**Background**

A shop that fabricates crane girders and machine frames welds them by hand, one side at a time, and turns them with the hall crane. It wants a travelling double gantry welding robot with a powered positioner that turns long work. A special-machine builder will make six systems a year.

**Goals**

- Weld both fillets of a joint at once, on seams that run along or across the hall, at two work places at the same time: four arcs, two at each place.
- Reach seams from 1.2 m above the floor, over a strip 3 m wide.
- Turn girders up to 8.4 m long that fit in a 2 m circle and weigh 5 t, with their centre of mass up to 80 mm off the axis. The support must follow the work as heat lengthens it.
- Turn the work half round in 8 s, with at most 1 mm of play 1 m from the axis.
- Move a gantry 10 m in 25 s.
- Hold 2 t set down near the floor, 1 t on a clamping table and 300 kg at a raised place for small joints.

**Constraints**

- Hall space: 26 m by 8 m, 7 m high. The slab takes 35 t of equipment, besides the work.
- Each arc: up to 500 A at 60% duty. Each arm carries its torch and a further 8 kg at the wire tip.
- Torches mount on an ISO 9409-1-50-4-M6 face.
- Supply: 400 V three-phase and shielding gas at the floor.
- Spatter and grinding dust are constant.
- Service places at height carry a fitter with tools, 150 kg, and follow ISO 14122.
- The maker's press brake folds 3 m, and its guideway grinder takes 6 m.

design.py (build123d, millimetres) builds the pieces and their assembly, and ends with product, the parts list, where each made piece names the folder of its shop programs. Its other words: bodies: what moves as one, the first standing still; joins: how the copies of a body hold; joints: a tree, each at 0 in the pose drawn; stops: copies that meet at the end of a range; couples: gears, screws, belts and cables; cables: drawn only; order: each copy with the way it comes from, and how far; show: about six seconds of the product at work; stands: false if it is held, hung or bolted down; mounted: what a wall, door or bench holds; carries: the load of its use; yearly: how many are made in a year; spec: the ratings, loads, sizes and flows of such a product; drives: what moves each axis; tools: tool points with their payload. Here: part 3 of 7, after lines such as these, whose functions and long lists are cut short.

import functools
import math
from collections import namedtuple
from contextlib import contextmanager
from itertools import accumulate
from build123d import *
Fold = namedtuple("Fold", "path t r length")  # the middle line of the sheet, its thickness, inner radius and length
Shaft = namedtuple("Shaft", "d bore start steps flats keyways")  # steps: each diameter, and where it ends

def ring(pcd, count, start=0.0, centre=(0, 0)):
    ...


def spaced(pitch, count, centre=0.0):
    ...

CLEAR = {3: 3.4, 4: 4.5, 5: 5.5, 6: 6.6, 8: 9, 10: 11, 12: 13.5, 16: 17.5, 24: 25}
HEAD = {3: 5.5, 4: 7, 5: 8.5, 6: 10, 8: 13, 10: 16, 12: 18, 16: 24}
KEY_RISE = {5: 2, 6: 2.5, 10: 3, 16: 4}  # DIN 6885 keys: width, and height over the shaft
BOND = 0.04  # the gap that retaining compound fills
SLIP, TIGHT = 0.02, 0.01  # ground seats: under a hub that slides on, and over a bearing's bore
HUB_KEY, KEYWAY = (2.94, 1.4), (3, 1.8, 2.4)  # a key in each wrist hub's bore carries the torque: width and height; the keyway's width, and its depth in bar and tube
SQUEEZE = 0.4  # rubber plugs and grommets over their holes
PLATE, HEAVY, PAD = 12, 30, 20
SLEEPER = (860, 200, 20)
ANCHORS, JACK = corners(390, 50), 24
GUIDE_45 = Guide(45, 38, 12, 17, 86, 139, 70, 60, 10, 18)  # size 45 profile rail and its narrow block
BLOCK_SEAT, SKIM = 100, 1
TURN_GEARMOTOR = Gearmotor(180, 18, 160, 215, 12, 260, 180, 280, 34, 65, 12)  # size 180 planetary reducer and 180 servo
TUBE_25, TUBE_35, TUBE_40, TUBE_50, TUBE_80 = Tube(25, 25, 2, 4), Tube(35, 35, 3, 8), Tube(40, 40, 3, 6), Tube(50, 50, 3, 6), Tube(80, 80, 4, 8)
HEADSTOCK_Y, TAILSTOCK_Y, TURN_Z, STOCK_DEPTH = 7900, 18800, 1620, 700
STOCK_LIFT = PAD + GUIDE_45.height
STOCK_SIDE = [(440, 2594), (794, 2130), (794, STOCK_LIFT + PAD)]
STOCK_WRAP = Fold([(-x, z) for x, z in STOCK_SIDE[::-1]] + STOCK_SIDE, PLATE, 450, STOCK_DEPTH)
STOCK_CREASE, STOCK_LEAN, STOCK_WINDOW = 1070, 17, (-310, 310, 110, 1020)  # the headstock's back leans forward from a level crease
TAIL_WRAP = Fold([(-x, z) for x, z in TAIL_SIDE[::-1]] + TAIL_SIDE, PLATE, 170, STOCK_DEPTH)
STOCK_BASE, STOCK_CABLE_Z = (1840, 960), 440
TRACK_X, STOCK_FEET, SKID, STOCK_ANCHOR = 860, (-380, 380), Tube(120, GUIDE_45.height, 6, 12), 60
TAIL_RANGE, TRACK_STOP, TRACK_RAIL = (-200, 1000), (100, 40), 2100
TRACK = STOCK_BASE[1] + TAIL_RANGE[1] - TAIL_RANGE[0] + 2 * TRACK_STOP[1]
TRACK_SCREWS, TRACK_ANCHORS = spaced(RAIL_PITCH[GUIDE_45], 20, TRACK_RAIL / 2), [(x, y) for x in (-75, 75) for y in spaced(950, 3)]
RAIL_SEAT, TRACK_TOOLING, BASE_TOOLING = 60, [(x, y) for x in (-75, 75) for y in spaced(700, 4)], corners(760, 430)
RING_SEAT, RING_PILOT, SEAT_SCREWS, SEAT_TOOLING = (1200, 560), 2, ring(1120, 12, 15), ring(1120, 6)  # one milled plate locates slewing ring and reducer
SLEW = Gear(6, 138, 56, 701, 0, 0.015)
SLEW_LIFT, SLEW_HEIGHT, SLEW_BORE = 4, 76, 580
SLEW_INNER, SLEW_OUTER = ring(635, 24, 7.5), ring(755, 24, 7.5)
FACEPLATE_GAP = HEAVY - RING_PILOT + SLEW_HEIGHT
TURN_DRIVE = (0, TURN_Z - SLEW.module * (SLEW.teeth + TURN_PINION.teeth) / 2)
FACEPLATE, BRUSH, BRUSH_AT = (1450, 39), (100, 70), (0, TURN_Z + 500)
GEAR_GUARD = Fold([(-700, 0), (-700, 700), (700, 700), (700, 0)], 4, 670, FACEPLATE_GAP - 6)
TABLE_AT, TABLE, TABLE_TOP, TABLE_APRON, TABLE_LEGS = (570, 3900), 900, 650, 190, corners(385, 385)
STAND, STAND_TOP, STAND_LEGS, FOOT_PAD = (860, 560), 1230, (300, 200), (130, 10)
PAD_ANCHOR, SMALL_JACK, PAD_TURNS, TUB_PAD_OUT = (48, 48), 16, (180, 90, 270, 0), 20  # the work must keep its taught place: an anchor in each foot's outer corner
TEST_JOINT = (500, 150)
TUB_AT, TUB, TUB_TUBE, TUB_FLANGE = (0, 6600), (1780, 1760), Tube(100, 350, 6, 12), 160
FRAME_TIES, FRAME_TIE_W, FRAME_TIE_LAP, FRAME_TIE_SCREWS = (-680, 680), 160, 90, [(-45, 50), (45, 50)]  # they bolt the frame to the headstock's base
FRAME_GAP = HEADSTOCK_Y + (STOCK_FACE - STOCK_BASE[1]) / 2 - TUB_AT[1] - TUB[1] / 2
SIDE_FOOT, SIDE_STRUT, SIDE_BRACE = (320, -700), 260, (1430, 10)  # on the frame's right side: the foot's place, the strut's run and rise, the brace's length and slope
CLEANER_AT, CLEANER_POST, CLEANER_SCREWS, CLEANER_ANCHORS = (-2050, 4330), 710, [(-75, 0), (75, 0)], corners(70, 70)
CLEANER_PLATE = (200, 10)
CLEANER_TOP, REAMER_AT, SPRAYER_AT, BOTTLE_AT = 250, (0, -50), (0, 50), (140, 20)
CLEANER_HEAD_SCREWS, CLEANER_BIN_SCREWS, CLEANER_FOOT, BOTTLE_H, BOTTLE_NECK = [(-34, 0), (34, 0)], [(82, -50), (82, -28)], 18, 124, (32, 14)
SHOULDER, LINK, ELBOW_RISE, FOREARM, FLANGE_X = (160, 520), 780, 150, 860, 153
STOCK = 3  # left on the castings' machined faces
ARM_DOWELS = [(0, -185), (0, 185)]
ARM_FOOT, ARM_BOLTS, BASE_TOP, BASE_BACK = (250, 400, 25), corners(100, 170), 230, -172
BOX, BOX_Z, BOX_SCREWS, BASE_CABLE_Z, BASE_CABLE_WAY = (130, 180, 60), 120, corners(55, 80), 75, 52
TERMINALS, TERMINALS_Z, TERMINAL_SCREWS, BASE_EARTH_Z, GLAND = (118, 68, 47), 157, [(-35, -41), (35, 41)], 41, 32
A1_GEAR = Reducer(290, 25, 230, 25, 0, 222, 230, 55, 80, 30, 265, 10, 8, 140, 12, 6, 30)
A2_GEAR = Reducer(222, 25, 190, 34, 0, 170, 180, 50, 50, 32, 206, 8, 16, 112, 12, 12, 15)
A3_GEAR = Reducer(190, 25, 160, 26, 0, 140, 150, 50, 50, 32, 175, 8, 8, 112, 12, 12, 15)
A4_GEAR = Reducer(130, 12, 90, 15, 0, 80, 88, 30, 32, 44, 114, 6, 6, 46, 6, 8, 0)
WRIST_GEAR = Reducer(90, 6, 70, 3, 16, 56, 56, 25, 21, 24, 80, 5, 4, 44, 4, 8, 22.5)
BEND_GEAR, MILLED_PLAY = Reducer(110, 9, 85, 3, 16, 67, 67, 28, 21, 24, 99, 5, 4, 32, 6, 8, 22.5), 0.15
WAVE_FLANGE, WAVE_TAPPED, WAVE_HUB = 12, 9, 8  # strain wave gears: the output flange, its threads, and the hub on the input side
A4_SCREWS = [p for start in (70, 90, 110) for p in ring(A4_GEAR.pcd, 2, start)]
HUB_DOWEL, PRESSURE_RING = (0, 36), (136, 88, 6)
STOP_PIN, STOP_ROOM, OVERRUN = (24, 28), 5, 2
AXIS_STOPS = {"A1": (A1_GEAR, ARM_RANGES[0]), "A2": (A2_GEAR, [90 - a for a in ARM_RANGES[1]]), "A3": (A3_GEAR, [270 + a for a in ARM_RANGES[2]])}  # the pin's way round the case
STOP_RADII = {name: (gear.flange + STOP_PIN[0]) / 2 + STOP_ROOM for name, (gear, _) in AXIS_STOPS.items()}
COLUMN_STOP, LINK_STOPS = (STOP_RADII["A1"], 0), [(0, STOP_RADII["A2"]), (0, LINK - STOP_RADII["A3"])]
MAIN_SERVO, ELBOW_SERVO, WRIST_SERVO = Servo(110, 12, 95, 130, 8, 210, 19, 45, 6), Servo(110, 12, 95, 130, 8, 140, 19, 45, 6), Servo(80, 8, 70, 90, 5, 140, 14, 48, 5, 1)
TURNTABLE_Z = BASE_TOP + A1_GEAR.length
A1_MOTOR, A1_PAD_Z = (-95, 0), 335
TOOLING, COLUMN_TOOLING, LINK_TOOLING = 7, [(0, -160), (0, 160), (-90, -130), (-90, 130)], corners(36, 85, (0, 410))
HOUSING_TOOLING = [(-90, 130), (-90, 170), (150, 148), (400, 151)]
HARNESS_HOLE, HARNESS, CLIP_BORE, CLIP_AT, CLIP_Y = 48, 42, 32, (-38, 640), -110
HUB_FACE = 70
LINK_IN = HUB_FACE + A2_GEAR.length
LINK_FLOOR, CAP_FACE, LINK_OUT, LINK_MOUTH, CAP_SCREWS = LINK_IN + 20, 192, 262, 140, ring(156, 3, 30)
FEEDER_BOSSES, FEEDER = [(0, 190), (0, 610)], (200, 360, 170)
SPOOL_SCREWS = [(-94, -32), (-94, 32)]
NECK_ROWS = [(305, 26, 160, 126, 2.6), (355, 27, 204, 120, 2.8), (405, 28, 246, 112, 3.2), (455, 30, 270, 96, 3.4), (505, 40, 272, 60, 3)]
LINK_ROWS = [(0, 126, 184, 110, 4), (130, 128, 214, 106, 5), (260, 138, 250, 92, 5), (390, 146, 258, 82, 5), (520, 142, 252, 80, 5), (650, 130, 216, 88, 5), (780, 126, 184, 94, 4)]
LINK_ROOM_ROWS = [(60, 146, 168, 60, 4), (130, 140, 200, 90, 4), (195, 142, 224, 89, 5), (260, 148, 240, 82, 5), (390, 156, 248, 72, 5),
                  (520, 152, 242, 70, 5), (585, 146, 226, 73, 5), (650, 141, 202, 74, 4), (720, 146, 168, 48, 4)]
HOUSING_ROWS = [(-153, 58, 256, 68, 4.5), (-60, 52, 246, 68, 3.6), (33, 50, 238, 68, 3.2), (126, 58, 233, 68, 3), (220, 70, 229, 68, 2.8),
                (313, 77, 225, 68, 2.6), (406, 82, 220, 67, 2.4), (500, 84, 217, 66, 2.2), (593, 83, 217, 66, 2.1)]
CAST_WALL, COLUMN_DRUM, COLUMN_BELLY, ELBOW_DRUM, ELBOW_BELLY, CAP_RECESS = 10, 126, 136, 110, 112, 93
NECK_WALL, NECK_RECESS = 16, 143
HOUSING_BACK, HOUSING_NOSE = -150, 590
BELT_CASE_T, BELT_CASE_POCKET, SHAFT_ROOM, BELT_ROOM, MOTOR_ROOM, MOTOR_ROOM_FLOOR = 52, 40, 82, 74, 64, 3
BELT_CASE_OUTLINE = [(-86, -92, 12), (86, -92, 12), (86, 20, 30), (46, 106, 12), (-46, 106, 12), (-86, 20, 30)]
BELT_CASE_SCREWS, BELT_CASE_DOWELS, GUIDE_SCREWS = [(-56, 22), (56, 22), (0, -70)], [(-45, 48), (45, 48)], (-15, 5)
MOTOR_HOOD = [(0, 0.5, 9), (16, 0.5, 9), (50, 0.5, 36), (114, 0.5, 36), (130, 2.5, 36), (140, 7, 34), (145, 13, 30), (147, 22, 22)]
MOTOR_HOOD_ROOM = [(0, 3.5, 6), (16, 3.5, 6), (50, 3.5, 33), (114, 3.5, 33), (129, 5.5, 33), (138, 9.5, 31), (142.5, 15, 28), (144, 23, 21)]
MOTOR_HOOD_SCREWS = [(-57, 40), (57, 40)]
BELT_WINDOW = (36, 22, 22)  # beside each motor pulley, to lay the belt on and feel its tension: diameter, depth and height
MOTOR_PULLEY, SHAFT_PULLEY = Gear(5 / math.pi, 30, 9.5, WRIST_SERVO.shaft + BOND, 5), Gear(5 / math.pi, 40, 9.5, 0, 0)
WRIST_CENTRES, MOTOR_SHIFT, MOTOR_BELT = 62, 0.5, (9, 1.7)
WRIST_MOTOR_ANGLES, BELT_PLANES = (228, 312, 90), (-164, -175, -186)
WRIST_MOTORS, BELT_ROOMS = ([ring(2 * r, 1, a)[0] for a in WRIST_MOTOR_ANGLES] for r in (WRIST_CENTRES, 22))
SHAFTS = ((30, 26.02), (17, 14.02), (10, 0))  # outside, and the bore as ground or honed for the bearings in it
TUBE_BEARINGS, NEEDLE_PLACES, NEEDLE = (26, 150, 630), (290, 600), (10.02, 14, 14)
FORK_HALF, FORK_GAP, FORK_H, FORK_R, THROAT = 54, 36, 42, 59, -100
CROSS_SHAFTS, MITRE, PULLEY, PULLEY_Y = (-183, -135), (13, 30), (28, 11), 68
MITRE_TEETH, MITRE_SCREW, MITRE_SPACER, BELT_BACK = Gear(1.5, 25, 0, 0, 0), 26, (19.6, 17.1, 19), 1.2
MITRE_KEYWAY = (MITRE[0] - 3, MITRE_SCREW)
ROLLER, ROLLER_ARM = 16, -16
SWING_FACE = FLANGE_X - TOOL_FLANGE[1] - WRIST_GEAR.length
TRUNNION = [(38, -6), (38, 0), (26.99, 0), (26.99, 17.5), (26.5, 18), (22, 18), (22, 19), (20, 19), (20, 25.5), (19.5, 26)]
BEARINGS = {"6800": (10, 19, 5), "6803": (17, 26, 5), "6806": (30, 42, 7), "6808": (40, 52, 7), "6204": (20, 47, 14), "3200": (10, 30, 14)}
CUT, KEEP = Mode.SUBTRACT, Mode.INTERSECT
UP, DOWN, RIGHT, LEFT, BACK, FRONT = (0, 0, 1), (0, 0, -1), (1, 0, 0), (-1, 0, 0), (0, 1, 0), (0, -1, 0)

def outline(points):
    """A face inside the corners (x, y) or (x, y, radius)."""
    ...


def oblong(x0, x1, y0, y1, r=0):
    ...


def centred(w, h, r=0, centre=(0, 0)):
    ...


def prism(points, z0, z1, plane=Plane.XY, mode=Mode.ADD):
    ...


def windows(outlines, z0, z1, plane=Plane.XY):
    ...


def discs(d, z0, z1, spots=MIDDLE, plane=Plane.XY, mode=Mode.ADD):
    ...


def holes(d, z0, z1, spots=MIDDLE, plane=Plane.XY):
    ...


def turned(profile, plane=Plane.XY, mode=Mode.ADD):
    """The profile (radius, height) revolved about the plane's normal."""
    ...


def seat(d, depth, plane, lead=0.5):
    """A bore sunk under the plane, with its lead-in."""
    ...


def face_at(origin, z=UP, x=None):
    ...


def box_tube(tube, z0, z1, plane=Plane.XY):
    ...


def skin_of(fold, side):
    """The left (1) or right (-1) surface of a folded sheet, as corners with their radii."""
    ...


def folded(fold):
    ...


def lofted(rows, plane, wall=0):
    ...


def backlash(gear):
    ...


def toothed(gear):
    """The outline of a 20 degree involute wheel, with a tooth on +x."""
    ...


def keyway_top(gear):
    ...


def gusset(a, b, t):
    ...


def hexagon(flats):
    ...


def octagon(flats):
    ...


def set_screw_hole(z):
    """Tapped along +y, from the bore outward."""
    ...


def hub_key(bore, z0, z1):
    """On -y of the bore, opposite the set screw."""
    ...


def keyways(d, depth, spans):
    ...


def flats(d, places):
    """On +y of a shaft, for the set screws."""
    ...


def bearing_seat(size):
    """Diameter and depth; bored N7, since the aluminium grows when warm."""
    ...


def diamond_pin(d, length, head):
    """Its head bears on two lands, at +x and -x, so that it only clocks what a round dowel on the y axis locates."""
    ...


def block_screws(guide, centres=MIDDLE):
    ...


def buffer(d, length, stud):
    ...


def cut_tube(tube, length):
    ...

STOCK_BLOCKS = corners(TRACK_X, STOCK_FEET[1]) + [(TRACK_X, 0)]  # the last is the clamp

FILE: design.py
def make_stock_base():
    with BuildPart() as base:
        prism(centred(*STOCK_BASE, 10), 0, PAD)
        holes(16, 0, PAD, [(tie + x, y - STOCK_BASE[1] / 2) for tie in FRAME_TIES for x, y in FRAME_TIE_SCREWS])
    return base.part


def make_tailstock_base():
    with BuildPart() as base:
        prism(centred(*STOCK_BASE, 8), 0, PAD)
        windows([centred(BLOCK_SEAT, STOCK_BASE[1], 0, (x, 0)) for x in (-TRACK_X, TRACK_X)], 0, SKIM)
        holes(TOOLING, 0, PAD, BASE_TOOLING)
        holes(CLEAR[GUIDE_45.block_screw], 0, PAD, block_screws(GUIDE_45, STOCK_BLOCKS))
    return base.part


def make_stock_skid():
    return cut_tube(SKID, STOCK_BASE[0])


def make_stock_foot():
    with BuildPart() as foot:
        prism(centred(200, 160, 10), 0, PAD)
        holes(JACK, 0, PAD, [(STOCK_ANCHOR, 0)])
    return foot.part


def make_track_plate():
    with BuildPart() as plate:
        prism(centred(210, TRACK + 30, 10), 0, PAD)
        holes(GUIDE_45.screw, 0, PAD, [(0, y - TRACK_RAIL / 2) for y in TRACK_SCREWS])
        holes(JACK, 0, PAD, TRACK_ANCHORS)
        holes(TOOLING, 0, PAD, TRACK_TOOLING)
        windows([centred(RAIL_SEAT, TRACK + 30)], PAD - SKIM, PAD)
    return plate.part


def make_track_stop():
    with BuildPart() as stop:
        prism(centred(*TRACK_STOP), 0, STOCK_LIFT)
    return stop.part


def wrap_edge():
    """The sloping back edge of the headstock's wrap, from crease to crease: run along the sheet, place, outward normal and depth."""
    middle, rise = outline(skin_of(STOCK_WRAP._replace(t=0, r=STOCK_WRAP.r + PLATE / 2), 1)), STOCK_CREASE - STOCK_SIDE[-1][1]
    edges, run, stations = middle.outer_wire().edges()[:-1], 0, []
    for edge in edges:
        steps = [edge.length * k / 6 for k in range(7)] if edge.geom_type == GeomType.CIRCLE else [rise] * (edge is edges[0]) + [edge.length - rise] * (edge is edges[-1])
        for step in steps:
            place, normal = edge @ (step / edge.length), Vector(UP).cross(edge % (step / edge.length))
            stations.append((run + step, place, normal, STOCK_DEPTH - (place.Y + normal.Y * PLATE / 2 - STOCK_CREASE) * math.tan(math.radians(STOCK_LEAN))))
        run += edge.length
    return stations


def make_stock_wrap():
    with BuildPart() as wrap:
        folded(STOCK_WRAP)
        loft([Face(Wire.make_polygon([place + normal * u + (0, 0, z) for u, z in oblong(-PLATE, PLATE, depth, STOCK_DEPTH + PLATE)])) for _, place, normal, depth in wrap_edge()], ruled=True, mode=CUT)
    return wrap.part


def make_tailstock_wrap():
    with BuildPart() as wrap:
        folded(TAIL_WRAP)
    return wrap.part


def cable_window():
    windows([centred(200, 200, 15, (0, STOCK_CABLE_Z))], 0, PLATE)


def make_stock_skirt():
    half, foot = STOCK_SIDE[-1]
    with BuildPart() as skirt:
        prism(oblong(-half - PLATE / 2, half + PLATE / 2, foot, STOCK_CREASE), 0, PLATE)
        cable_window()
    return skirt.part


def make_stock_back():
    """It lies on the slope, with y = 0 at the crease."""
    with BuildPart() as back:
        prism([(x, max(z - STOCK_CREASE, 0) / math.cos(math.radians(STOCK_LEAN)), *radius) for x, z, *radius in skin_of(STOCK_WRAP, 1)], 0, PLATE)
        windows([oblong(*STOCK_WINDOW, 15)], 0, PLATE)
    return back.part


def make_tailstock_back():
    with BuildPart() as back:
        prism(skin_of(TAIL_WRAP, 1), 0, PLATE)
        windows([centred(560, 820, 15, (0, TURN_Z))], 0, PLATE)
        cable_window()
    return back.part


def brush_screws(x=0, y=0):
    return [(x - 70, y), (x + 70, y)]


def brush_window(y):
    return centred(BRUSH[0] + 6, BRUSH[1] + 6, 8, (0, y))


def stock_front(wrap):
    with BuildPart() as front:
        prism(skin_of(wrap, 1), 0, HEAVY)
        holes(400, 0, HEAVY, [(0, TURN_Z)])
        holes(16, 0, HEAVY, [(x, TURN_Z + y) for x, y in SEAT_SCREWS])
        windows([centred(TURN_GEARMOTOR.flange + 20, TURN_GEARMOTOR.flange + 20, 15, TURN_DRIVE), brush_window(BRUSH_AT[1])], 0, HEAVY)
        holes(8, 0, HEAVY, brush_screws(*BRUSH_AT))
    return front.part


def make_stock_front():
    return stock_front(STOCK_WRAP)


def make_tailstock_front():
    return stock_front(TAIL_WRAP)


SEAT_DRIVE = (0, TURN_DRIVE[1] - TURN_Z)


def make_ring_seat():
    """The reducer's spigot fits its bore and takes the tooth force; both seats are milled in one set-up, which fixes the backlash at 0.18."""
    top = Plane.XY.offset(HEAVY)
    with BuildPart() as plate:
        discs(RING_SEAT[0], 0, HEAVY)
        holes(RING_SEAT[1], 0, HEAVY)
        seat(SLEW.bore, RING_PILOT, top)
        holes(TURN_GEARMOTOR.spigot + MILLED_PLAY, 0, HEAVY, [SEAT_DRIVE])
        holes(TURN_GEARMOTOR.screw, 0, HEAVY, ring(TURN_GEARMOTOR.pcd, 4, 45, SEAT_DRIVE))
        holes(CLEAR[16], 0, HEAVY, SEAT_SCREWS)
        holes(16, 0, HEAVY, SLEW_INNER)
        holes(TOOLING, 0, HEAVY, SEAT_TOOLING)
        windows([brush_window(BRUSH_AT[1] - TURN_Z)], 0, HEAVY)
    return plate.part


def make_gear_guard():
    with BuildPart() as guard:
        folded(GEAR_GUARD)
    return guard.part


def make_slewing_inner_ring():
    with BuildPart() as inner:
        turned(oblong(SLEW_BORE / 2, SLEW.bore / 2 - 0.05, 0, SLEW_LIFT + SLEW.width))
        holes(CLEAR[16], 0, SLEW_HEIGHT, SLEW_INNER)
        holes(26, 45, SLEW_HEIGHT, SLEW_INNER)
    return inner.part


def make_slewing_gear_ring():
    with BuildPart() as outer:
        extrude(Pos(0, 0, SLEW_LIFT) * toothed(SLEW), SLEW.width, dir=UP)
        discs(800, SLEW_LIFT, SLEW_HEIGHT)
        holes(SLEW.bore, 0, SLEW_HEIGHT)
        holes(16, SLEW_HEIGHT - 35, SLEW_HEIGHT, SLEW_OUTER)
    return outer.part


def make_faceplate():
    """Ground on both faces, for the slewing ring, the brush and the fixture. Zinc plated, since it carries the welding current."""
    d, t = FACEPLATE
    with BuildPart() as plate:
        with BuildSketch():
            Circle(d / 2)
            Circle(100, mode=CUT)
            with PolarLocations(620, 8):
                SlotOverall(110, 50, mode=CUT)  # fixture bolts
        extrude(amount=t)
        holes(CLEAR[16], 0, t, SLEW_OUTER)
    return plate.part


def make_earth_brush():
    with BuildPart() as brush:
        prism(centred(170, BRUSH[1], 6), -8, 0)
        prism(centred(*BRUSH, 6), 0, HEAVY + FACEPLATE_GAP - 12)
        prism(centred(BRUSH[0] - 20, BRUSH[1] - 20), 0, HEAVY + FACEPLATE_GAP)
        prism(centred(BRUSH[0], 20), -40, -8)
        prism(centred(110, 150, 6), -50, -40)  # terminal plate
        holes(CLEAR[8], -8, 0, brush_screws())
    return brush.part


# Work table, stand, floor frame and torch cleaner

def make_table_top():
    with BuildPart() as top:
        prism(centred(TABLE, TABLE, 5), 0, PLATE)
        holes(28, 0, PLATE, [(x, y) for x in spaced(100, 7) for y in spaced(100, 7)])  # system 28 clamps
    return top.part


def make_table_apron():
    with BuildPart() as apron:
        prism(oblong(-TABLE / 2, TABLE / 2 - PLATE, -TABLE_APRON, 0), 0, PLATE)
        holes(28, 0, PLATE, [(x, y) for x in spaced(100, 8) for y in (-45, -145)] + [(x, -95) for x in spaced(100, 7)])
    return apron.part


def make_table_leg():
    return cut_tube(TUBE_80, TABLE_TOP - PLATE - FOOT_PAD[1])


def make_foot_pad():
    with BuildPart() as pad:
        prism(centred(FOOT_PAD[0], FOOT_PAD[0], 12), 0, FOOT_PAD[1])
        holes(SMALL_JACK, 0, FOOT_PAD[1], [PAD_ANCHOR])
    return pad.part


def make_stand_leg():
    return cut_tube(TUBE_80, STAND_TOP - TABLE_TOP - PAD - TUBE_80.h)


def make_stand_rail():
    return cut_tube(TUBE_80, STAND[0] - 80)


def make_stand_tie():
    return cut_tube(TUBE_80, 2 * STAND_LEGS[1] - TUBE_80.w)


def make_stand_top():
    with BuildPart() as top:
        prism(centred(*STAND, 10), 0, PAD)
    return top.part


def make_test_joint():
    length, width = TEST_JOINT
    with BuildPart() as tee:
        prism(centred(length, width), 0, PLATE)
        prism(centred(length, PLATE), 0, width / 2)
    return tee.part


def make_frame_side():
    return cut_tube(TUB_TUBE, TUB[1] - 2 * TUB_TUBE.w)


def make_frame_end():
    return cut_tube(TUB_TUBE, TUB[0])


def make_frame_flange():
    with BuildPart() as flange:
        prism(centred(TUB_FLANGE, TUB[1], 8), 0, PLATE)
    return flange.part


def make_frame_tie():
    with BuildPart() as tie:
        prism([(-FRAME_TIE_W / 2, -FRAME_GAP), (FRAME_TIE_W / 2, -FRAME_GAP), (FRAME_TIE_W / 2, FRAME_TIE_LAP, 10), (-FRAME_TIE_W / 2, FRAME_TIE_LAP, 10)], 0, PAD)
        holes(CLEAR[16], 0, PAD, FRAME_TIE_SCREWS)
    return tie.part


def make_frame_outrigger():
    return cut_tube(TUBE_40, SIDE_FOOT[0] + TUBE_40.w / 2)


def make_frame_brace():
    return cut_tube(TUBE_40, SIDE_BRACE[0])


def make_frame_strut():
    length = SIDE_STRUT * math.sqrt(2)
    with BuildPart() as strut:
        box_tube(TUBE_40, -TUBE_40.w, length + TUBE_40.w)
        split(bisect_by=Plane((0, 0, 0), z_dir=(1, 0, 1)))
        split(bisect_by=Plane((0, 0, length), z_dir=(1, 0, -1)))
    return strut.part


def make_cleaner_foot():
    with BuildPart() as foot:
        prism(centred(200, 200, 12), 0, SLEEPER[2])
        holes(JACK, 0, SLEEPER[2], CLEANER_ANCHORS)
    return foot.part


def cleaner_plate(r):
    w, t = CLEANER_PLATE
    with BuildPart() as plate:
        prism(centred(w, w, r), 0, t)
        holes(CLEAR[8], 0, t, CLEANER_SCREWS)
    return plate.part


def make_cleaner_plate():
    return cleaner_plate(12)


def make_cleaner_shelf():
    return cleaner_plate(4)


def make_cleaner_gusset():
    with BuildPart() as rib:
        gusset(170, 150, PLATE)
    return rib.part


def make_cleaner_post():
    return cut_tube(TUBE_80, CLEANER_POST)


def make_torch_cleaner():
    """Foot, the round case of the reamer's motor, the valve case behind it, and the side arm for the bottle."""
    with BuildPart() as cleaner:
        prism(centred(190, 150, 30), 0, CLEANER_FOOT)
        turned([(0, 10), (40, 10), (62, 40, 30), (62, 165, 30), (44, 195, 20), (44, CLEANER_TOP), (0, CLEANER_TOP)], face_at((*REAMER_AT, 0)))
        prism([(-20, 10), (110, 10), (110, 200, 20), (85, CLEANER_TOP, 8), (-20, CLEANER_TOP)], -55, 55, Plane.YZ)
        near, far, under = BOTTLE_AT[0] - 34, BOTTLE_AT[0] + 26, CLEANER_TOP - BOTTLE_NECK[1]
        prism([(50, 90), (near, 130, 20), (near, under), (far, under), (far, CLEANER_TOP, 8), (50, CLEANER_TOP)], -55, 15, Plane.XZ)
        holes(BOTTLE_NECK[0], under, CLEANER_TOP, [BOTTLE_AT])
        holes(6, CLEANER_TOP - 12, CLEANER_TOP, CLEANER_HEAD_SCREWS)
        holes(6, CLEANER_FOOT - 12, CLEANER_FOOT, CLEANER_BIN_SCREWS)
        holes(8, 0, 16, CLEANER_SCREWS)
    return cleaner.part


def make_cleaner_head():
    """Vee and air cylinder that clamp the nozzle over the reamer, the spray cup and the wire cutter."""
    with BuildPart() as head:
        prism(oblong(-48, 48, -92, 84, 16), 0, 12)
        prism([(-48, -80), (-10, -80), (-34, REAMER_AT[1]), (-10, -20), (-48, -20)], 12, 50)
        prism(oblong(24, 44, -72, -28, 3), 12, 54)
        discs(38, 44, 105, [(REAMER_AT[1], 33)], Plane.YZ)
        discs(12, 12, 20, [REAMER_AT])
        discs(60, 12, 60, [SPRAYER_AT])
        holes(28, 20, 60, [SPRAYER_AT])
        holes(CLEAR[6], 0, 12, CLEANER_HEAD_SCREWS)
        prism([(-14, 0), (14, 0), (14, 70), (6, 70), (0, 48), (-6, 70), (-14, 70)], -75, -45, Plane.YZ)
    return head.part


def make_cleaner_bottle():
    """Anti-spatter fluid; it hangs by its screwed neck."""
    r, neck = BOTTLE_NECK[0] / 2, BOTTLE_H - BOTTLE_NECK[1]
    with BuildPart() as bottle:
        turned([(0, 0), (30, 0, 5), (30, neck - 20, 14), (r, neck - 4), (r, BOTTLE_H), (0, BOTTLE_H)])
    return bottle.part


def make_cleaner_bin():
    """It catches spatter and wire ends."""
    with BuildPart() as tray:
        prism(oblong(64, 175, -75, 45, 25), 0, 55)
        prism(oblong(67, 172, -72, 42, 22), 3, 55, mode=CUT)
        holes(CLEAR[6], 0, 3, CLEANER_BIN_SCREWS)
    return tray.part


# Arm: bought gearing and motors

def zero_notch(d, z0, z1):
    """The notches of case and output stand in line at the axis' zero."""
    prism([(d / 2 - 1.5, 0), (d / 2 + 1, -1.5), (d / 2 + 1, 1.5)], z0, z1, mode=CUT)


def reducer_case(gear, spots=None):
    with BuildPart() as case:
        discs(gear.spigot - 0.02, -gear.back, gear.t + gear.nose)
        discs(gear.flange, 0, gear.t)
        holes(gear.core + 0.1, -gear.back, gear.length)
        holes(CLEAR[gear.screw], 0, gear.t, spots or case_screws(gear))
        zero_notch(gear.flange, 0, gear.t)
    return case.part


def sealed_case(gear, cover=True):
    """It keeps its own grease: fill and drain plugs on the rim, and a cover with a lip seal round the input gear."""
    with BuildPart() as case:
        add(reducer_case(gear))
        for way in (FRONT, BACK):
            prism(hexagon(12), gear.flange / 2 - 1, gear.flange / 2 + 3, face_at((0, 0, gear.t / 2), way))
        if cover:
            turned([(gear.hub / 2 + 0.05, -gear.back - 6), (gear.spigot / 2 - 5, -gear.back - 6), (gear.spigot / 2 - 5, -gear.back), (gear.core / 2 + 1, -gear.back),
                    (gear.core / 2 + 1, -gear.back - 1), (gear.hub / 2 + 0.05, -gear.back - 1)])
    return case.part


def case_screws(gear):
    return ring(gear.pcd, gear.count, 180 / gear.count)


def output_screws(gear):
    return ring(gear.out_pcd, gear.out_count, gear.out_turn)


def carrier(gear):
    """The turning side of a reducer, with its pilot."""
    discs(gear.core, -gear.back, gear.length)
    discs(gear.out, gear.t + gear.nose + 1, gear.length)
    discs(gear.pilot - 0.02, gear.length, gear.length + 3)
    zero_notch(gear.out, gear.t + gear.nose + 1, gear.length)


def make_a1_case():
    return sealed_case(A1_GEAR, cover=False)  # its input gear comes through a lip seal in the carrier


def make_a1_carrier():
    with BuildPart() as output:
        carrier(A1_GEAR)
        holes(CLEAR[A1_GEAR.out_screw], -A1_GEAR.back, A1_GEAR.length, output_screws(A1_GEAR))
        holes(HEAD[A1_GEAR.out_screw] + 1, -A1_GEAR.back, A1_GEAR.out_screw - A1_GEAR.back, output_screws(A1_GEAR))
        holes(60, -A1_GEAR.back, A1_GEAR.length + 3)
        holes(A1_GEAR.hub + 0.1, A1_GEAR.length - 25, A1_GEAR.length, [A1_MOTOR])
    return output.part


def input_gear(d, length):
    """A sleeve keyed and bonded on the motor's shaft; z = 0 is the motor's face."""
    with BuildPart() as gear:
        discs(d, 10, length)
        holes(MAIN_SERVO.shaft + BOND, 10, MAIN_SERVO.reach)
        prism(oblong(0, MAIN_SERVO.shaft / 2 + KEY_RISE[MAIN_SERVO.key] + 0.3, -MAIN_SERVO.key / 2, MAIN_SERVO.key / 2), 10, MAIN_SERVO.reach, mode=CUT)
    return gear.part


def make_a1_input_gear():
    return input_gear(A1_GEAR.hub, A1_PAD_Z - TURNTABLE_Z + 24)


def hub_carrier(gear):
    with BuildPart() as output:
        carrier(gear)
        add(Pos(*HUB_DOWEL, gear.length - 4) * diamond_pin(9.98, 14, 14))
        holes(gear.out_screw, gear.length - 22, gear.length, output_screws(gear))
        holes(gear.hub + 0.1, -gear.back, 1)
    return output.part


def make_a2_case():
    return sealed_case(A2_GEAR)


def make_a2_carrier():
    return hub_carrier(A2_GEAR)


def make_a2_input_gear():
    return input_gear(A2_GEAR.hub, 2 * HUB_FACE)


def make_a3_case():
    return sealed_case(A3_GEAR)


def make_a3_carrier():
    return hub_carrier(A3_GEAR)


def make_a3_input_gear():
    return input_gear(A3_GEAR.hub, 2 * HUB_FACE)


def flexspline(gear, bore):
    with BuildPart() as output:
        carrier(gear)
        holes(gear.out_screw, gear.length - WAVE_TAPPED, gear.length, output_screws(gear))
        holes(gear.hub + 0.1, -gear.back, gear.length - WAVE_FLANGE + 1)
        if bore:
            holes(bore, 0, gear.length + 3)
    return output.part


def hub_screw_z(gear):
    return -gear.back - WAVE_HUB / 2


def wave_generator(gear, bore):
    """The shaft slides in up to the shoulder."""
    start, end = -gear.back - WAVE_HUB, gear.length - WAVE_FLANGE
    with BuildPart() as cam:
        turned(oblong(bore / 2 - 3, gear.hub / 2, start, end))
        seat(bore, end - start - 3, face_at((0, 0, start), DOWN))
        hub_key(bore, end - 15, end - 3)
        set_screw_hole(hub_screw_z(gear))
    return cam.part


def make_a4_case():
    return reducer_case(A4_GEAR, A4_SCREWS)


def make_a4_flexspline():
    return flexspline(A4_GEAR, 23)


def make_a4_wave_generator():
    return wave_generator(A4_GEAR, SHAFTS[0][0])


def make_a5_case():
    return reducer_case(BEND_GEAR)


def make_a5_flexspline():
    return flexspline(BEND_GEAR, 0)


def make_a5_wave_generator():
    """With the unit's own input shaft."""
    shoulder = FORK_HALF + BEND_GEAR.t - PULLEY_Y
    with BuildPart() as cam:
        discs(BEND_GEAR.hub, -BEND_GEAR.back, BEND_GEAR.length - WAVE_FLANGE)
        discs(13, shoulder, 0)
        discs(SHAFTS[2][0] - SLIP, shoulder - PULLEY[1], 0)
        flats(SHAFTS[2][0], [shoulder - PULLEY[1] / 2])
        keyways(SHAFTS[2][0], KEYWAY[1], [(shoulder - PULLEY[1] - 2, shoulder + 2)])
    return cam.part


def make_a6_case():
    return reducer_case(WRIST_GEAR)


def make_a6_flexspline():
    return flexspline(WRIST_GEAR, 0)


def make_a6_wave_generator():
    return wave_generator(WRIST_GEAR, SHAFTS[2][0])

def servo_stator(servo):
    """The case, with its brake, encoder and keyed socket; z = 0 is its face."""
    with BuildPart() as stator:
        prism(centred(servo.flange, servo.flange, 6), -servo.t, 0)
        prism(octagon(servo.flange - 2), 25 - servo.length, -servo.t)
        turned([(0, -servo.length), (servo.flange / 2 - 6, -servo.length, 6), (servo.flange / 2 - 6, 25 - servo.length), (0, 25 - servo.length)])
        discs(servo.spigot - 0.02, 0, 3)
        discs(20, 0, servo.flange / 2 + servo.socket, [(0, 40 - servo.length)], Plane.YZ)
        holes(servo.screw + 1, -servo.t, 0, ring(servo.pcd, 4, 45))
        holes(servo.shaft + 0.1, 20 - servo.length, 3)
        holes(servo.flange / 2 + 1, 59 - servo.length, -19)
    return stator.part


def servo_rotor(servo):
    with BuildPart() as rotor:
        discs(servo.shaft, 20 - servo.length, servo.reach)
        discs(servo.flange / 2, 60 - servo.length, -20)
        prism(oblong(0, servo.shaft / 2 + KEY_RISE[servo.key], 0.01 - servo.key / 2, servo.key / 2 - 0.01), 14, servo.reach - 1)
    return rotor.part


def make_main_stator():
    return servo_stator(MAIN_SERVO)


def make_main_rotor():
    return servo_rotor(MAIN_SERVO)


def make_elbow_stator():
    return servo_stator(ELBOW_SERVO)


def make_elbow_rotor():
    return servo_rotor(ELBOW_SERVO)


def make_wrist_stator():
    return servo_stator(WRIST_SERVO)


def make_wrist_rotor():
    return servo_rotor(WRIST_SERVO)


def mitre_gear(bore):
    """Straight teeth that run to the apex at the origin, with one on +x."""
    (toe, heel), m, z = MITRE, MITRE_TEETH.module, MITRE_TEETH.teeth
    cone = m * z / math.sqrt(2)
    involute = lambda r: math.tan(a := math.acos(min(cone * math.cos(math.radians(20)) / r, 1))) - a
    half = lambda h: math.sqrt(2) * ((math.pi * m / 2 - backlash(MITRE_TEETH)) / (2 * cone) + involute(cone) - involute(cone + h))
    flank = [((cone + h) / (cone - h), math.degrees(half(h))) for h in (-1.25 * m, 0, m)]
    unit = [ring(2 * r, 1, 360 * k / z + side * turn)[0] for k in range(z) for side in (-1, 1) for r, turn in flank[::-side]]
    with BuildPart() as gear:
        loft([Face(Wire.make_polygon([(x * level, y * level, level) for x, y in unit])) for level in (toe, heel + 1)], ruled=True)
        turned([(bore / 2, 0), (m * z, 0), (m * z - 22, 22), (13, 22), (13, heel), (bore / 2, heel)], mode=KEEP)
        hub_key(bore, toe, MITRE_SCREW - 2)
        set_screw_hole(MITRE_SCREW)
    return gear.part


def make_mitre_gear():
    return mitre_gear(SHAFTS[2][0])


def make_hollow_mitre_gear():
    return mitre_gear(SHAFTS[1][0])


def make_pulley():
    with BuildPart() as pulley:
        turned(oblong(SHAFTS[2][0] / 2, PULLEY[0] / 2, 0, PULLEY[1]))
        holes(1.9, 0, PULLEY[1], ring(PULLEY[0] - 0.5, 30))  # HTD 3M grooves
        turned(oblong(7, PULLEY[0] / 2 + 2, -1, 0))  # flange
        hub_key(SHAFTS[2][0], 0, PULLEY[1])
        set_screw_hole(PULLEY[1] / 2)
    return pulley.part


def belt(centres):
    """The belt's back; its teeth are left off"""
    with BuildPart() as loop:
        with BuildSketch(Plane.XY.offset(1)):
            with Locations((centres / 2, 0)):
                SlotCenterToCenter(abs(centres), PULLEY[0] + 2 * BELT_BACK)
                SlotCenterToCenter(abs(centres), PULLEY[0], mode=CUT)
        extrude(amount=PULLEY[1] - 2)
    return loop.part


def make_a5_belt():
    return belt(CROSS_SHAFTS[0])


def make_a6_belt():
    return belt(CROSS_SHAFTS[1])


def make_tension_arm():
    with BuildPart() as arm:
        prism(oblong(ROLLER_ARM - 6, 6, -6, 6, 5), 0, 5)
        discs(6, 0, PULLEY_Y + PULLEY[1] - FORK_HALF, [(ROLLER_ARM, 0)])
        holes(CLEAR[5], 0, 5)
    return arm.part


def make_tension_roller():
    with BuildPart() as roller:
        turned(oblong(3.02, ROLLER / 2, 0, PULLEY[1]))
    return roller.part


# Arm: castings. Each is its skin less its room, and is then machined.

BASE_REAR, BASE_MOUTH = face_at((BASE_BACK, 0, 0), LEFT, FRONT), 157


@functools.cache
def base_skin():
    top = BASE_TOP + STOCK
    with BuildPart() as casting:
        turned([(0, -STOCK), (170, -STOCK), (163, 60, 200), (152, top), (0, top)])
        loft([Pos(0, 0, z) * outline(centred(ARM_FOOT[0] - lean, ARM_FOOT[1] - lean, 25)) for z, lean in ((-STOCK, 0), (ARM_FOOT[2] + 2, 2))])
        loft([Pos(0, 0, z) * outline(oblong(BASE_BACK - 6 + lean, -120, lean - 72, 72 - lean, 6)) for z, lean in ((-STOCK, 0), (215, 4.2))])
    return casting.part


@functools.cache
def base_room():
    mouth = A1_GEAR.spigot / 2 - STOCK
    with BuildPart() as room:
        turned([(0, -STOCK), (BASE_MOUTH, -STOCK), (141, 205, 8), (mouth, 205), (mouth, BASE_TOP + STOCK), (0, BASE_TOP + STOCK)])
    return room.part


def make_arm_base():
    with BuildPart() as base:
        add(base_skin())
        add(base_room(), mode=CUT)
        prism(oblong(BASE_BACK, 250, -250, 250), 0, BASE_TOP, mode=KEEP)
        seat(A1_GEAR.spigot + MILLED_PLAY, 26, Plane.XY.offset(BASE_TOP))
        holes(A1_GEAR.screw, BASE_TOP - 17, BASE_TOP, case_screws(A1_GEAR))
        holes(CLEAR[16], 0, 30, ARM_BOLTS)
        holes(30, ARM_FOOT[2], 30, ARM_BOLTS)
        holes(8, 0, 30, ARM_DOWELS)
        holes(BASE_CABLE_WAY, -35, 0, [(0, BASE_CABLE_Z)], BASE_REAR)
        holes(4, -9, 0, [(x, BOX_Z + y) for x, y in BOX_SCREWS] + [(x, TERMINALS_Z + y) for x, y in TERMINAL_SCREWS], BASE_REAR)
        holes(5, -10, 0, [(0, BASE_EARTH_Z)], BASE_REAR)
    return base.part


SHOULDER_HUB = face_at((SHOULDER[0], 0, SHOULDER[1]), FRONT)
NECK = Plane((0, 0, 0), x_dir=UP, z_dir=BACK)


def drum(radius, belly, plane):
    face = HUB_FACE + STOCK
    turned([(0, -face), (radius - 12, -face), (belly - 1.5, -36, 110), (belly, 0), (belly - 1.5, 36, 110), (radius - 10, face), (0, face)], plane)


def drum_room(radius, belly, gear, plane):
    face, motor, mouth = HUB_FACE + STOCK + 1, MAIN_SERVO.spigot / 2 - STOCK, gear.spigot / 2 - STOCK
    turned([(0, -face), (motor, -face), (motor, -52), (radius - 14, -52, 8), (belly - 13, 0, 100), (radius - 14, 48, 4), (mouth, 48), (mouth, face), (0, face)], plane)


def drum_seats(radius, gear, plane):
    motor_side = face_at(plane.origin - plane.z_dir * HUB_FACE, BACK)
    for side, spigot, screw, spots in ((plane.offset(HUB_FACE), gear.spigot + MILLED_PLAY, gear.screw, case_screws(gear)), (motor_side, MAIN_SERVO.spigot, MAIN_SERVO.screw, ring(MAIN_SERVO.pcd, 4, 45))):
        holes(2 * radius, 0, STOCK + 1, plane=side)
        seat(spigot, 24, side)
        holes(screw, -20 if side is motor_side else -23, 0, spots, side)


def ridged(d, z0, z1, centre=(0, 0)):
    """A disc whose faces fall 1.3 degrees each way from y = 0, for draft."""
    fall = d * math.tan(math.radians(1.3))
    with BuildPart() as disc:
        discs(d, z0 - 1, z1 + 1, [centre])
        prism([(0, z0), (d, z0 + fall), (d, z1 - fall), (0, z1), (-d, z1 - fall), (-d, z0 + fall)], -400, 400, Plane.YZ, KEEP)
    return disc.part


def neck_recesses(wall=0):
    """The neck is cut back round the reducer's stop and the motor."""
    r, floor = NECK_RECESS + wall, HUB_FACE + STOCK - wall
    for side in (-1, 1):
        turned([(0, side * floor), (r, side * floor, 6 + wall), (r + 5, side * 140), (0, side * 140)], SHOULDER_HUB, CUT)


@functools.cache
def column_skin():
    with BuildPart() as skin:
        add(ridged(356, TURNTABLE_Z - 5.8, TURNTABLE_Z + 34))
        add(ridged(156, TURNTABLE_Z + 10, A1_PAD_Z + 5, A1_MOTOR))
        lofted(NECK_ROWS, NECK)
        neck_recesses()
        drum(COLUMN_DRUM, COLUMN_BELLY, SHOULDER_HUB)
    return skin.part


@functools.cache
def column_room():
    with BuildPart() as room:
        lofted([(TURNTABLE_Z + 34, 27, 168, 123, 2.6), *NECK_ROWS[1:]], NECK, NECK_WALL)
        neck_recesses(NECK_WALL + STOCK)
        drum_room(COLUMN_DRUM, COLUMN_BELLY, A2_GEAR, SHOULDER_HUB)
    return room.part


def make_rotating_column():
    pad = face_at((*A1_MOTOR, A1_PAD_Z))
    with BuildPart() as column:
        add(column_skin())
        add(column_room(), mode=CUT)
        holes(400, TURNTABLE_Z - 20, TURNTABLE_Z)
        seat(A1_GEAR.pilot, 4, face_at((0, 0, TURNTABLE_Z), DOWN))
        holes(A1_GEAR.out_screw, TURNTABLE_Z, TURNTABLE_Z + 20, output_screws(A1_GEAR))
        holes(12, TURNTABLE_Z, TURNTABLE_Z + 20, [COLUMN_STOP])
        holes(HARNESS_HOLE, TURNTABLE_Z, A1_PAD_Z + 5)
        holes(TOOLING, TURNTABLE_Z, A1_PAD_Z, COLUMN_TOOLING)
        holes(160, 0, 10, plane=pad)
        seat(MAIN_SERVO.spigot, 4, pad)
        holes(36, -60, 0, plane=pad)
        holes(MAIN_SERVO.screw, -16, 0, ring(MAIN_SERVO.pcd, 4, 45), pad)
        drum_seats(COLUMN_DRUM, A2_GEAR, SHOULDER_HUB)
        holes(8, -HUB_FACE, 20 - HUB_FACE, SPOOL_SCREWS, SHOULDER_HUB)
    return column.part


LINK_BODY = Plane((0, 0, 0), x_dir=UP, z_dir=RIGHT)
LINK_HUBS = [(face_at((0, 0, 0), FRONT), 120), (face_at((0, 0, LINK), FRONT), 104)]


@functools.cache
def link_skin():
    with BuildPart() as skin:
        lofted(LINK_ROWS, LINK_BODY)
        for hub, r in LINK_HUBS:
            turned([(0, LINK_IN - STOCK), (r - 16, LINK_IN - STOCK), (r, LINK_IN + 12, 25), (r - 3, CAP_FACE - 14, 25), (CAP_RECESS, CAP_FACE + 2), (0, CAP_FACE + 2)], hub)
        for x, z in FEEDER_BOSSES:
            turned([(0, LINK_OUT - 46), (22, LINK_OUT - 46), (15, LINK_OUT + STOCK), (0, LINK_OUT + STOCK)], face_at((x, 0, z), FRONT))
        for x, z in LINK_STOPS:
            turned([(0, LINK_IN - STOCK), (14, LINK_IN - STOCK), (21, LINK_IN + 18), (0, LINK_IN + 18)], face_at((x, 0, z), FRONT))
    return skin.part


@functools.cache
def link_room():
    mouth, pilot, floor = LINK_MOUTH / 2 - STOCK, A2_GEAR.pilot / 2 - STOCK, LINK_FLOOR + 2
    with BuildPart() as room:
        lofted(LINK_ROOM_ROWS, LINK_BODY)
        for hub, r in LINK_HUBS:
            turned([(0, LINK_IN - 4), (pilot, LINK_IN - 4), (pilot, floor), (r - 14, floor, 8), (r - 18, CAP_FACE - 20, 8), (mouth, CAP_FACE - 20), (mouth, CAP_FACE + 4), (0, CAP_FACE + 4)], hub)
    return room.part


def make_link_arm():
    with BuildPart() as link:
        add(link_skin())
        add(link_room(), mode=CUT)
        prism(oblong(-200, 200, -200, LINK + 200), LINK_IN, LINK_OUT, Plane.XZ, KEEP)
        for hub, _ in LINK_HUBS:
            seat(A2_GEAR.pilot, 24, face_at(hub.offset(LINK_IN).origin, BACK))
            turned([(0, 0), (CAP_RECESS - 3, 0), (CAP_RECESS - 3, 2), (CAP_RECESS, 2), (CAP_RECESS, 4), (CAP_RECESS - 2, 38), (0, 38)], hub.offset(CAP_FACE), CUT)
            seat(LINK_MOUTH, 24, hub.offset(CAP_FACE))
            holes(CLEAR[A2_GEAR.out_screw], LINK_IN, LINK_FLOOR, output_screws(A2_GEAR), hub)
            holes(PRESSURE_RING[0] + 1, LINK_FLOOR, LINK_FLOOR + 5, plane=hub)
            holes(10, LINK_IN, LINK_FLOOR + 5, [HUB_DOWEL], hub)
            holes(5, CAP_FACE - 11, CAP_FACE, CAP_SCREWS, hub)
        holes(12, LINK_IN, LINK_IN + 30, LINK_STOPS, Plane.XZ)
        holes(8, LINK_OUT - 50, LINK_OUT, FEEDER_BOSSES, Plane.XZ)
        holes(TOOLING, LINK_IN, LINK_OUT, LINK_TOOLING, Plane.XZ)
        holes(TOOLING, LINK_IN, LINK_IN + 30, [CLIP_AT], Plane.XZ)
    return link.part


ELBOW_BODY = Plane.XZ
FOREARM_AXIS = face_at((0, 0, ELBOW_RISE), RIGHT)
HOUSING_REAR = face_at((HOUSING_BACK, 0, ELBOW_RISE), LEFT, FRONT)


@functools.cache
def housing_skin():
    with BuildPart() as skin:
        lofted(HOUSING_ROWS, ELBOW_BODY)
        drum(ELBOW_DRUM, ELBOW_BELLY, Plane.XZ)
    return skin.part


@functools.cache
def housing_room():
    first, *middle, last = HOUSING_ROWS
    with BuildPart() as room:
        lofted([(HOUSING_BACK + 16, *first[1:]), *middle, (HOUSING_NOSE - 22, *last[1:])], ELBOW_BODY, CAST_WALL)
        discs(34, HOUSING_BACK - 4, 0, plane=FOREARM_AXIS)
        discs(A4_GEAR.spigot - 2 * STOCK, middle[-1][0], HOUSING_NOSE + 4, plane=FOREARM_AXIS)
        drum_room(ELBOW_DRUM, ELBOW_BELLY, A3_GEAR, Plane.XZ)
    return room.part


def make_arm_housing():
    nose = FOREARM_AXIS.offset(HOUSING_NOSE)
    with BuildPart() as housing:
        add(housing_skin())
        add(housing_room(), mode=CUT)
        prism(oblong(HOUSING_BACK, HOUSING_NOSE, -200, 200), -200, 400, mode=KEEP)
        drum_seats(ELBOW_DRUM, A3_GEAR, Plane.XZ)
        seat(A4_GEAR.spigot, 18, nose)
        holes(A4_GEAR.screw, -15, 0, A4_SCREWS, nose)
        seat(*bearing_seat("6806"), HOUSING_REAR)
        holes(39, -20, 0, plane=HOUSING_REAR)
        holes(6, -10, 0, BELT_CASE_SCREWS, HOUSING_REAR)
        holes(6, -9, 0, BELT_CASE_DOWELS, HOUSING_REAR)
        holes(TOOLING, -90, 90, HOUSING_TOOLING, Plane.XZ)
    return housing.part


def make_pressure_ring():
    """Spreads the preload of the hub's twelve screws over the casting: they hold 4,500 N m by friction"""
    d, bore, t = PRESSURE_RING
    with BuildPart() as plate:
        discs(d, 0, t)
        holes(bore, 0, t)
        holes(CLEAR[A2_GEAR.out_screw], 0, t, output_screws(A2_GEAR))
    return plate.part


def make_stop_pin():
    return buffer(*STOP_PIN, 12)


def stop_screws(name):
    """The angles of the case's screws that hold the stop plate too."""
    gear, way = AXIS_STOPS[name]
    pitch, middle = 360 / gear.count, sum(way) / 2 + 180
    return [a for k in range(2 * gear.count) if abs((a := pitch * (k + 0.5)) - middle) < 55]


def sector(inner, outer, start, end):
    near, far = (Edge.make_three_point_arc(*(ring(2 * r, 1, a)[0] for a in (start, (start + end) / 2, end))) for r in (inner, outer))
    return Face(Wire([near, Edge.make_line(near @ 1, far @ 1), far, Edge.make_line(far @ 0, near @ 0)]))


def stop_plate(name):
    (gear, way), screws, radius = AXIS_STOPS[name], stop_screws(name), STOP_RADII[name]
    short = OVERRUN + math.degrees(math.asin(STOP_PIN[0] / 2 / radius))
    with BuildPart() as plate:
        extrude(sector(gear.out / 2 + 3, gear.flange / 2 + 2, screws[0] - 8, screws[-1] + 8), PLATE, dir=UP)
        extrude(sector(gear.flange / 2, radius + 8, max(way) + short, min(way) + 360 - short), PLATE, dir=UP)
        holes(CLEAR[gear.screw], 0, PLATE, [ring(gear.pcd, 1, a)[0] for a in screws])
    return plate.part


def make_a1_stop():
    return stop_plate("A1")


def make_a2_stop():
    return stop_plate("A2")


def make_a3_stop():
    return stop_plate("A3")


# Arm: wrist drive

BELT_WINDOWS = [face_at((x, BELT_CASE_OUTLINE[3 * (y > 0)][1], BELT_WINDOW[2]), BACK if y > 0 else FRONT) for x, y in WRIST_MOTORS]


def make_belt_case():
    """z = 0 lies on the arm housing, and the motors stand on its top."""
    top = Plane.XY.offset(BELT_CASE_T)
    with BuildPart() as case:
        prism(BELT_CASE_OUTLINE, 0, BELT_CASE_T)
        holes(SHAFT_ROOM, 0, BELT_CASE_POCKET)
        for centre in BELT_ROOMS:
            holes(BELT_ROOM, 0, BELT_CASE_POCKET, [centre])
        holes(MOTOR_ROOM, MOTOR_ROOM_FLOOR, BELT_CASE_T, WRIST_MOTORS)
        seat(*bearing_seat("6800"), face_at((0, 0, BELT_CASE_POCKET), DOWN), 0.3)
        holes(15, 0, BELT_CASE_POCKET + 6)
        for centre in WRIST_MOTORS:
            seat(WRIST_SERVO.spigot + 2 * MOTOR_SHIFT, 4, top.shift_origin((*centre, BELT_CASE_T)))
            holes(WRIST_SERVO.screw, -10, 0, ring(WRIST_SERVO.pcd, 4, 45, centre), top)
        holes(CLEAR[6], 0, BELT_CASE_T, BELT_CASE_SCREWS)
        holes(11, -10, 0, BELT_CASE_SCREWS, top)
        holes(6, 0, 9, BELT_CASE_DOWELS)
        holes(5, -10, 0, MOTOR_HOOD_SCREWS, top)
        for side in BELT_WINDOWS:
            holes(BELT_WINDOW[0], -BELT_WINDOW[1], 0, plane=side)
        holes(6, -86, -76, [(y, BELT_CASE_T / 2) for y in GUIDE_SCREWS], Plane.YZ)
    return case.part


def hood_body(levels):
    path = [p[:2] for p in BELT_CASE_OUTLINE]
    rims = [(z, skin_of(Fold(path[-1:] + path + path[:1], 2 * inset, 0, 0), 1)[1:-1], r) for z, inset, r in levels]
    with BuildPart() as body:
        loft([Pos(0, 0, z) * outline([(x, y, r) for x, y, _ in rim]) for z, rim, r in rims], ruled=True)
    return body.part


def make_motor_hood():
    top, plugs = MOTOR_HOOD[-1][0], WRIST_SERVO.length - 40
    skin, room = hood_body(MOTOR_HOOD), hood_body(MOTOR_HOOD_ROOM)
    with BuildPart() as hollow:
        add(room)
        holes(16, 0, top, MOTOR_HOOD_SCREWS)
    with BuildPart() as hood:
        add(skin)
        add(hollow.part, mode=CUT)
        holes(CLEAR[5], 0, top, MOTOR_HOOD_SCREWS)
        holes(10, 4, top, MOTOR_HOOD_SCREWS)
        holes(22, 80, 100, [(x, plugs) for x, _ in WRIST_MOTORS[:2]], Plane.XZ)  # for the motors' plugs
        holes(22, 40, 100, [(WRIST_CENTRES, plugs)], Plane.YZ)
        for count, span in ((7, (80, 100)), (3, (-120, -95))):
            windows([centred(7, 34, 3, (x, 32)) for x in spaced(15, count)], *span, Plane.XZ)  # vents
    return hood.part


def make_window_plug():
    with BuildPart() as cap:
        r = (BELT_WINDOW[0] + SQUEEZE) / 2
        turned([(0, 1.5), (r + 2, 1.5), (r + 2, 0), (r, 0), (r, -7), (r - 1, -8), (r - 3, -8), (r - 3, -1), (0, -1)])
    return cap.part


def rim_radius(pulley):
    return pulley.module * pulley.teeth / 2 - 0.57  # HTD 5M


def toothed_pulley(pulley):
    """Its flange lies under z = 0."""
    r = rim_radius(pulley)
    with BuildPart() as wheel:
        discs(2 * r, 0, pulley.width)
        holes(3.2, 0, pulley.width, ring(2 * r - 1.2, pulley.teeth))
        discs(2 * r + 5, -1, 0)
        seat(pulley.bore, pulley.width + 1, Plane.XY.offset(-1).reverse())
        if pulley.key:
            prism(oblong(0, keyway_top(pulley), -pulley.key / 2, pulley.key / 2), -1, pulley.width, mode=CUT)
        else:
            hub_key(pulley.bore, 0, pulley.width)
            set_screw_hole(pulley.width / 2)
    return wheel.part


def make_motor_pulley():
    return toothed_pulley(MOTOR_PULLEY)


def shaft_pulley(k):
    return toothed_pulley(SHAFT_PULLEY._replace(bore=SHAFTS[k][0]))


def make_a4_pulley():
    return shaft_pulley(0)


def make_a5_pulley():
    return shaft_pulley(1)


def make_a6_pulley():
    return shaft_pulley(2)


def make_motor_belt():
    """The belt's back, from the shafts' axis along x; its teeth are left off"""
    (width, back), large, small = MOTOR_BELT, rim_radius(SHAFT_PULLEY), rim_radius(MOTOR_PULLEY)
    wrap = math.degrees(math.acos((large - small) / WRIST_CENTRES))
    with BuildPart() as loop:
        with BuildSketch(Plane.XY.offset((SHAFT_PULLEY.width - width) / 2)):
            for t, mode in ((back, Mode.ADD), (0, CUT)):
                with BuildLine():
                    first = CenterArc((0, 0), large + t, wrap, 360 - 2 * wrap)
                    second = CenterArc((WRIST_CENTRES, 0), small + t, -wrap, 2 * wrap)
                    Line(first @ 1, second @ 0)
                    Line(second @ 1, first @ 0)
                make_face(mode=mode)
        extrude(amount=width, dir=UP)
    return loop.part


def stub_shaft(face):
    """Mitre gear and bearing stop on the two sides of its collar; face is the bearing's outer side."""
    d, _, width = BEARINGS["3200"]
    return Shaft(d, 0, MITRE[0], [(d - SLIP, MITRE[1]), (13, face - width), (d + TIGHT, face), (d - SLIP, PULLEY_Y + PULLEY[1])], [MITRE_SCREW, PULLEY_Y + PULLEY[1] / 2],
                 [MITRE_KEYWAY, (PULLEY_Y - 2, PULLEY_Y + PULLEY[1] + 3)])


def long_shaft(k, start, end, hub):
    return Shaft(*SHAFTS[k], start, [(SHAFTS[k][0] - SLIP, end)], [BELT_PLANES[k] + SHAFT_PULLEY.width / 2, hub],
                 [(start - 3, BELT_PLANES[k] + SHAFT_PULLEY.width + 2), (hub if k else end - 14, end + 3)])


# The long shafts are measured from the elbow, the short ones from the apex of their mitre gear
A4_SHAFT = long_shaft(0, BELT_PLANES[0], HOUSING_NOSE + A4_GEAR.length - WAVE_FLANGE - 3, HOUSING_NOSE + hub_screw_z(A4_GEAR))
A5_SHAFT = long_shaft(1, BELT_PLANES[1], FOREARM + CROSS_SHAFTS[0] - MITRE[0], FOREARM + CROSS_SHAFTS[0] - MITRE_SCREW)
A6_SHAFT = long_shaft(2, HOUSING_BACK - BELT_CASE_POCKET - BEARINGS["6800"][2], FOREARM + THROAT, FOREARM + CROSS_SHAFTS[1] - MITRE_SCREW)
CROSS_SHAFT, IDLER_SHAFT = stub_shaft(FORK_HALF), stub_shaft(FORK_HALF - TRUNNION[0][1])
ROLL_BEARING = MITRE[1] + 2
ROLL_COLLAR = ROLL_BEARING + BEARINGS["6204"][2]
ROLL_END = SWING_FACE + WRIST_GEAR.length - WAVE_FLANGE - 4
FLANGE_SHAFT = Shaft(*SHAFTS[2], MITRE[0], [(SHAFTS[2][0] - SLIP, MITRE[1]), (BEARINGS["6204"][0] + TIGHT, ROLL_COLLAR), (25, ROLL_COLLAR + 4), (16, SWING_FACE - WRIST_GEAR.back - WAVE_HUB),
                                         (SHAFTS[2][0] - SLIP, ROLL_END)], [MITRE_SCREW, SWING_FACE + hub_screw_z(WRIST_GEAR)], [MITRE_KEYWAY, (ROLL_END - 14, ROLL_END + 3)])


def shaft_profile(shaft):
    """Radius and place along it, with a lead-in at each end."""
    starts = [shaft.start] + [end for _, end in shaft.steps]
    (r0, z0), *middle, (r1, z1) = [(d / 2, z) for (d, end), start in zip(shaft.steps, starts) for z in (start, end)]
    return [(r0 - 0.25, z0), (r0, z0 + 1), *middle, (r1, z1 - 1), (r1 - 0.25, z1)]


def ground_shaft(shaft):
    profile = shaft_profile(shaft)
    with BuildPart() as bar:
        turned([(shaft.bore / 2, shaft.start), *profile, (shaft.bore / 2, profile[-1][1])])
        flats(shaft.d, shaft.flats)
        keyways(shaft.d, KEYWAY[1 + bool(shaft.bore)], shaft.keyways)
    return bar.part


def make_a4_shaft():
    return ground_shaft(A4_SHAFT)


def make_a5_shaft():
    return ground_shaft(A5_SHAFT)


def make_a6_shaft():
    return ground_shaft(A6_SHAFT)


def make_cross_shaft():
    return ground_shaft(CROSS_SHAFT)


def make_idler_shaft():
    return ground_shaft(IDLER_SHAFT)


def make_flange_shaft():
    return ground_shaft(FLANGE_SHAFT)


def make_needle_bearing():
    bore, d, length = NEEDLE
    with BuildPart() as cup:
        turned(oblong(bore / 2, d / 2, 0, length))
    return cup.part


def make_mitre_spacer():
    """Sets the hollow mitre gear's distance from its bearing."""
    d, bore, length = MITRE_SPACER
    with BuildPart() as sleeve:
        turned([(bore / 2, 0), (d / 2, 0), (d / 2, length - 1), (d / 2 - 0.3, length), (bore / 2, length)])
    return sleeve.part
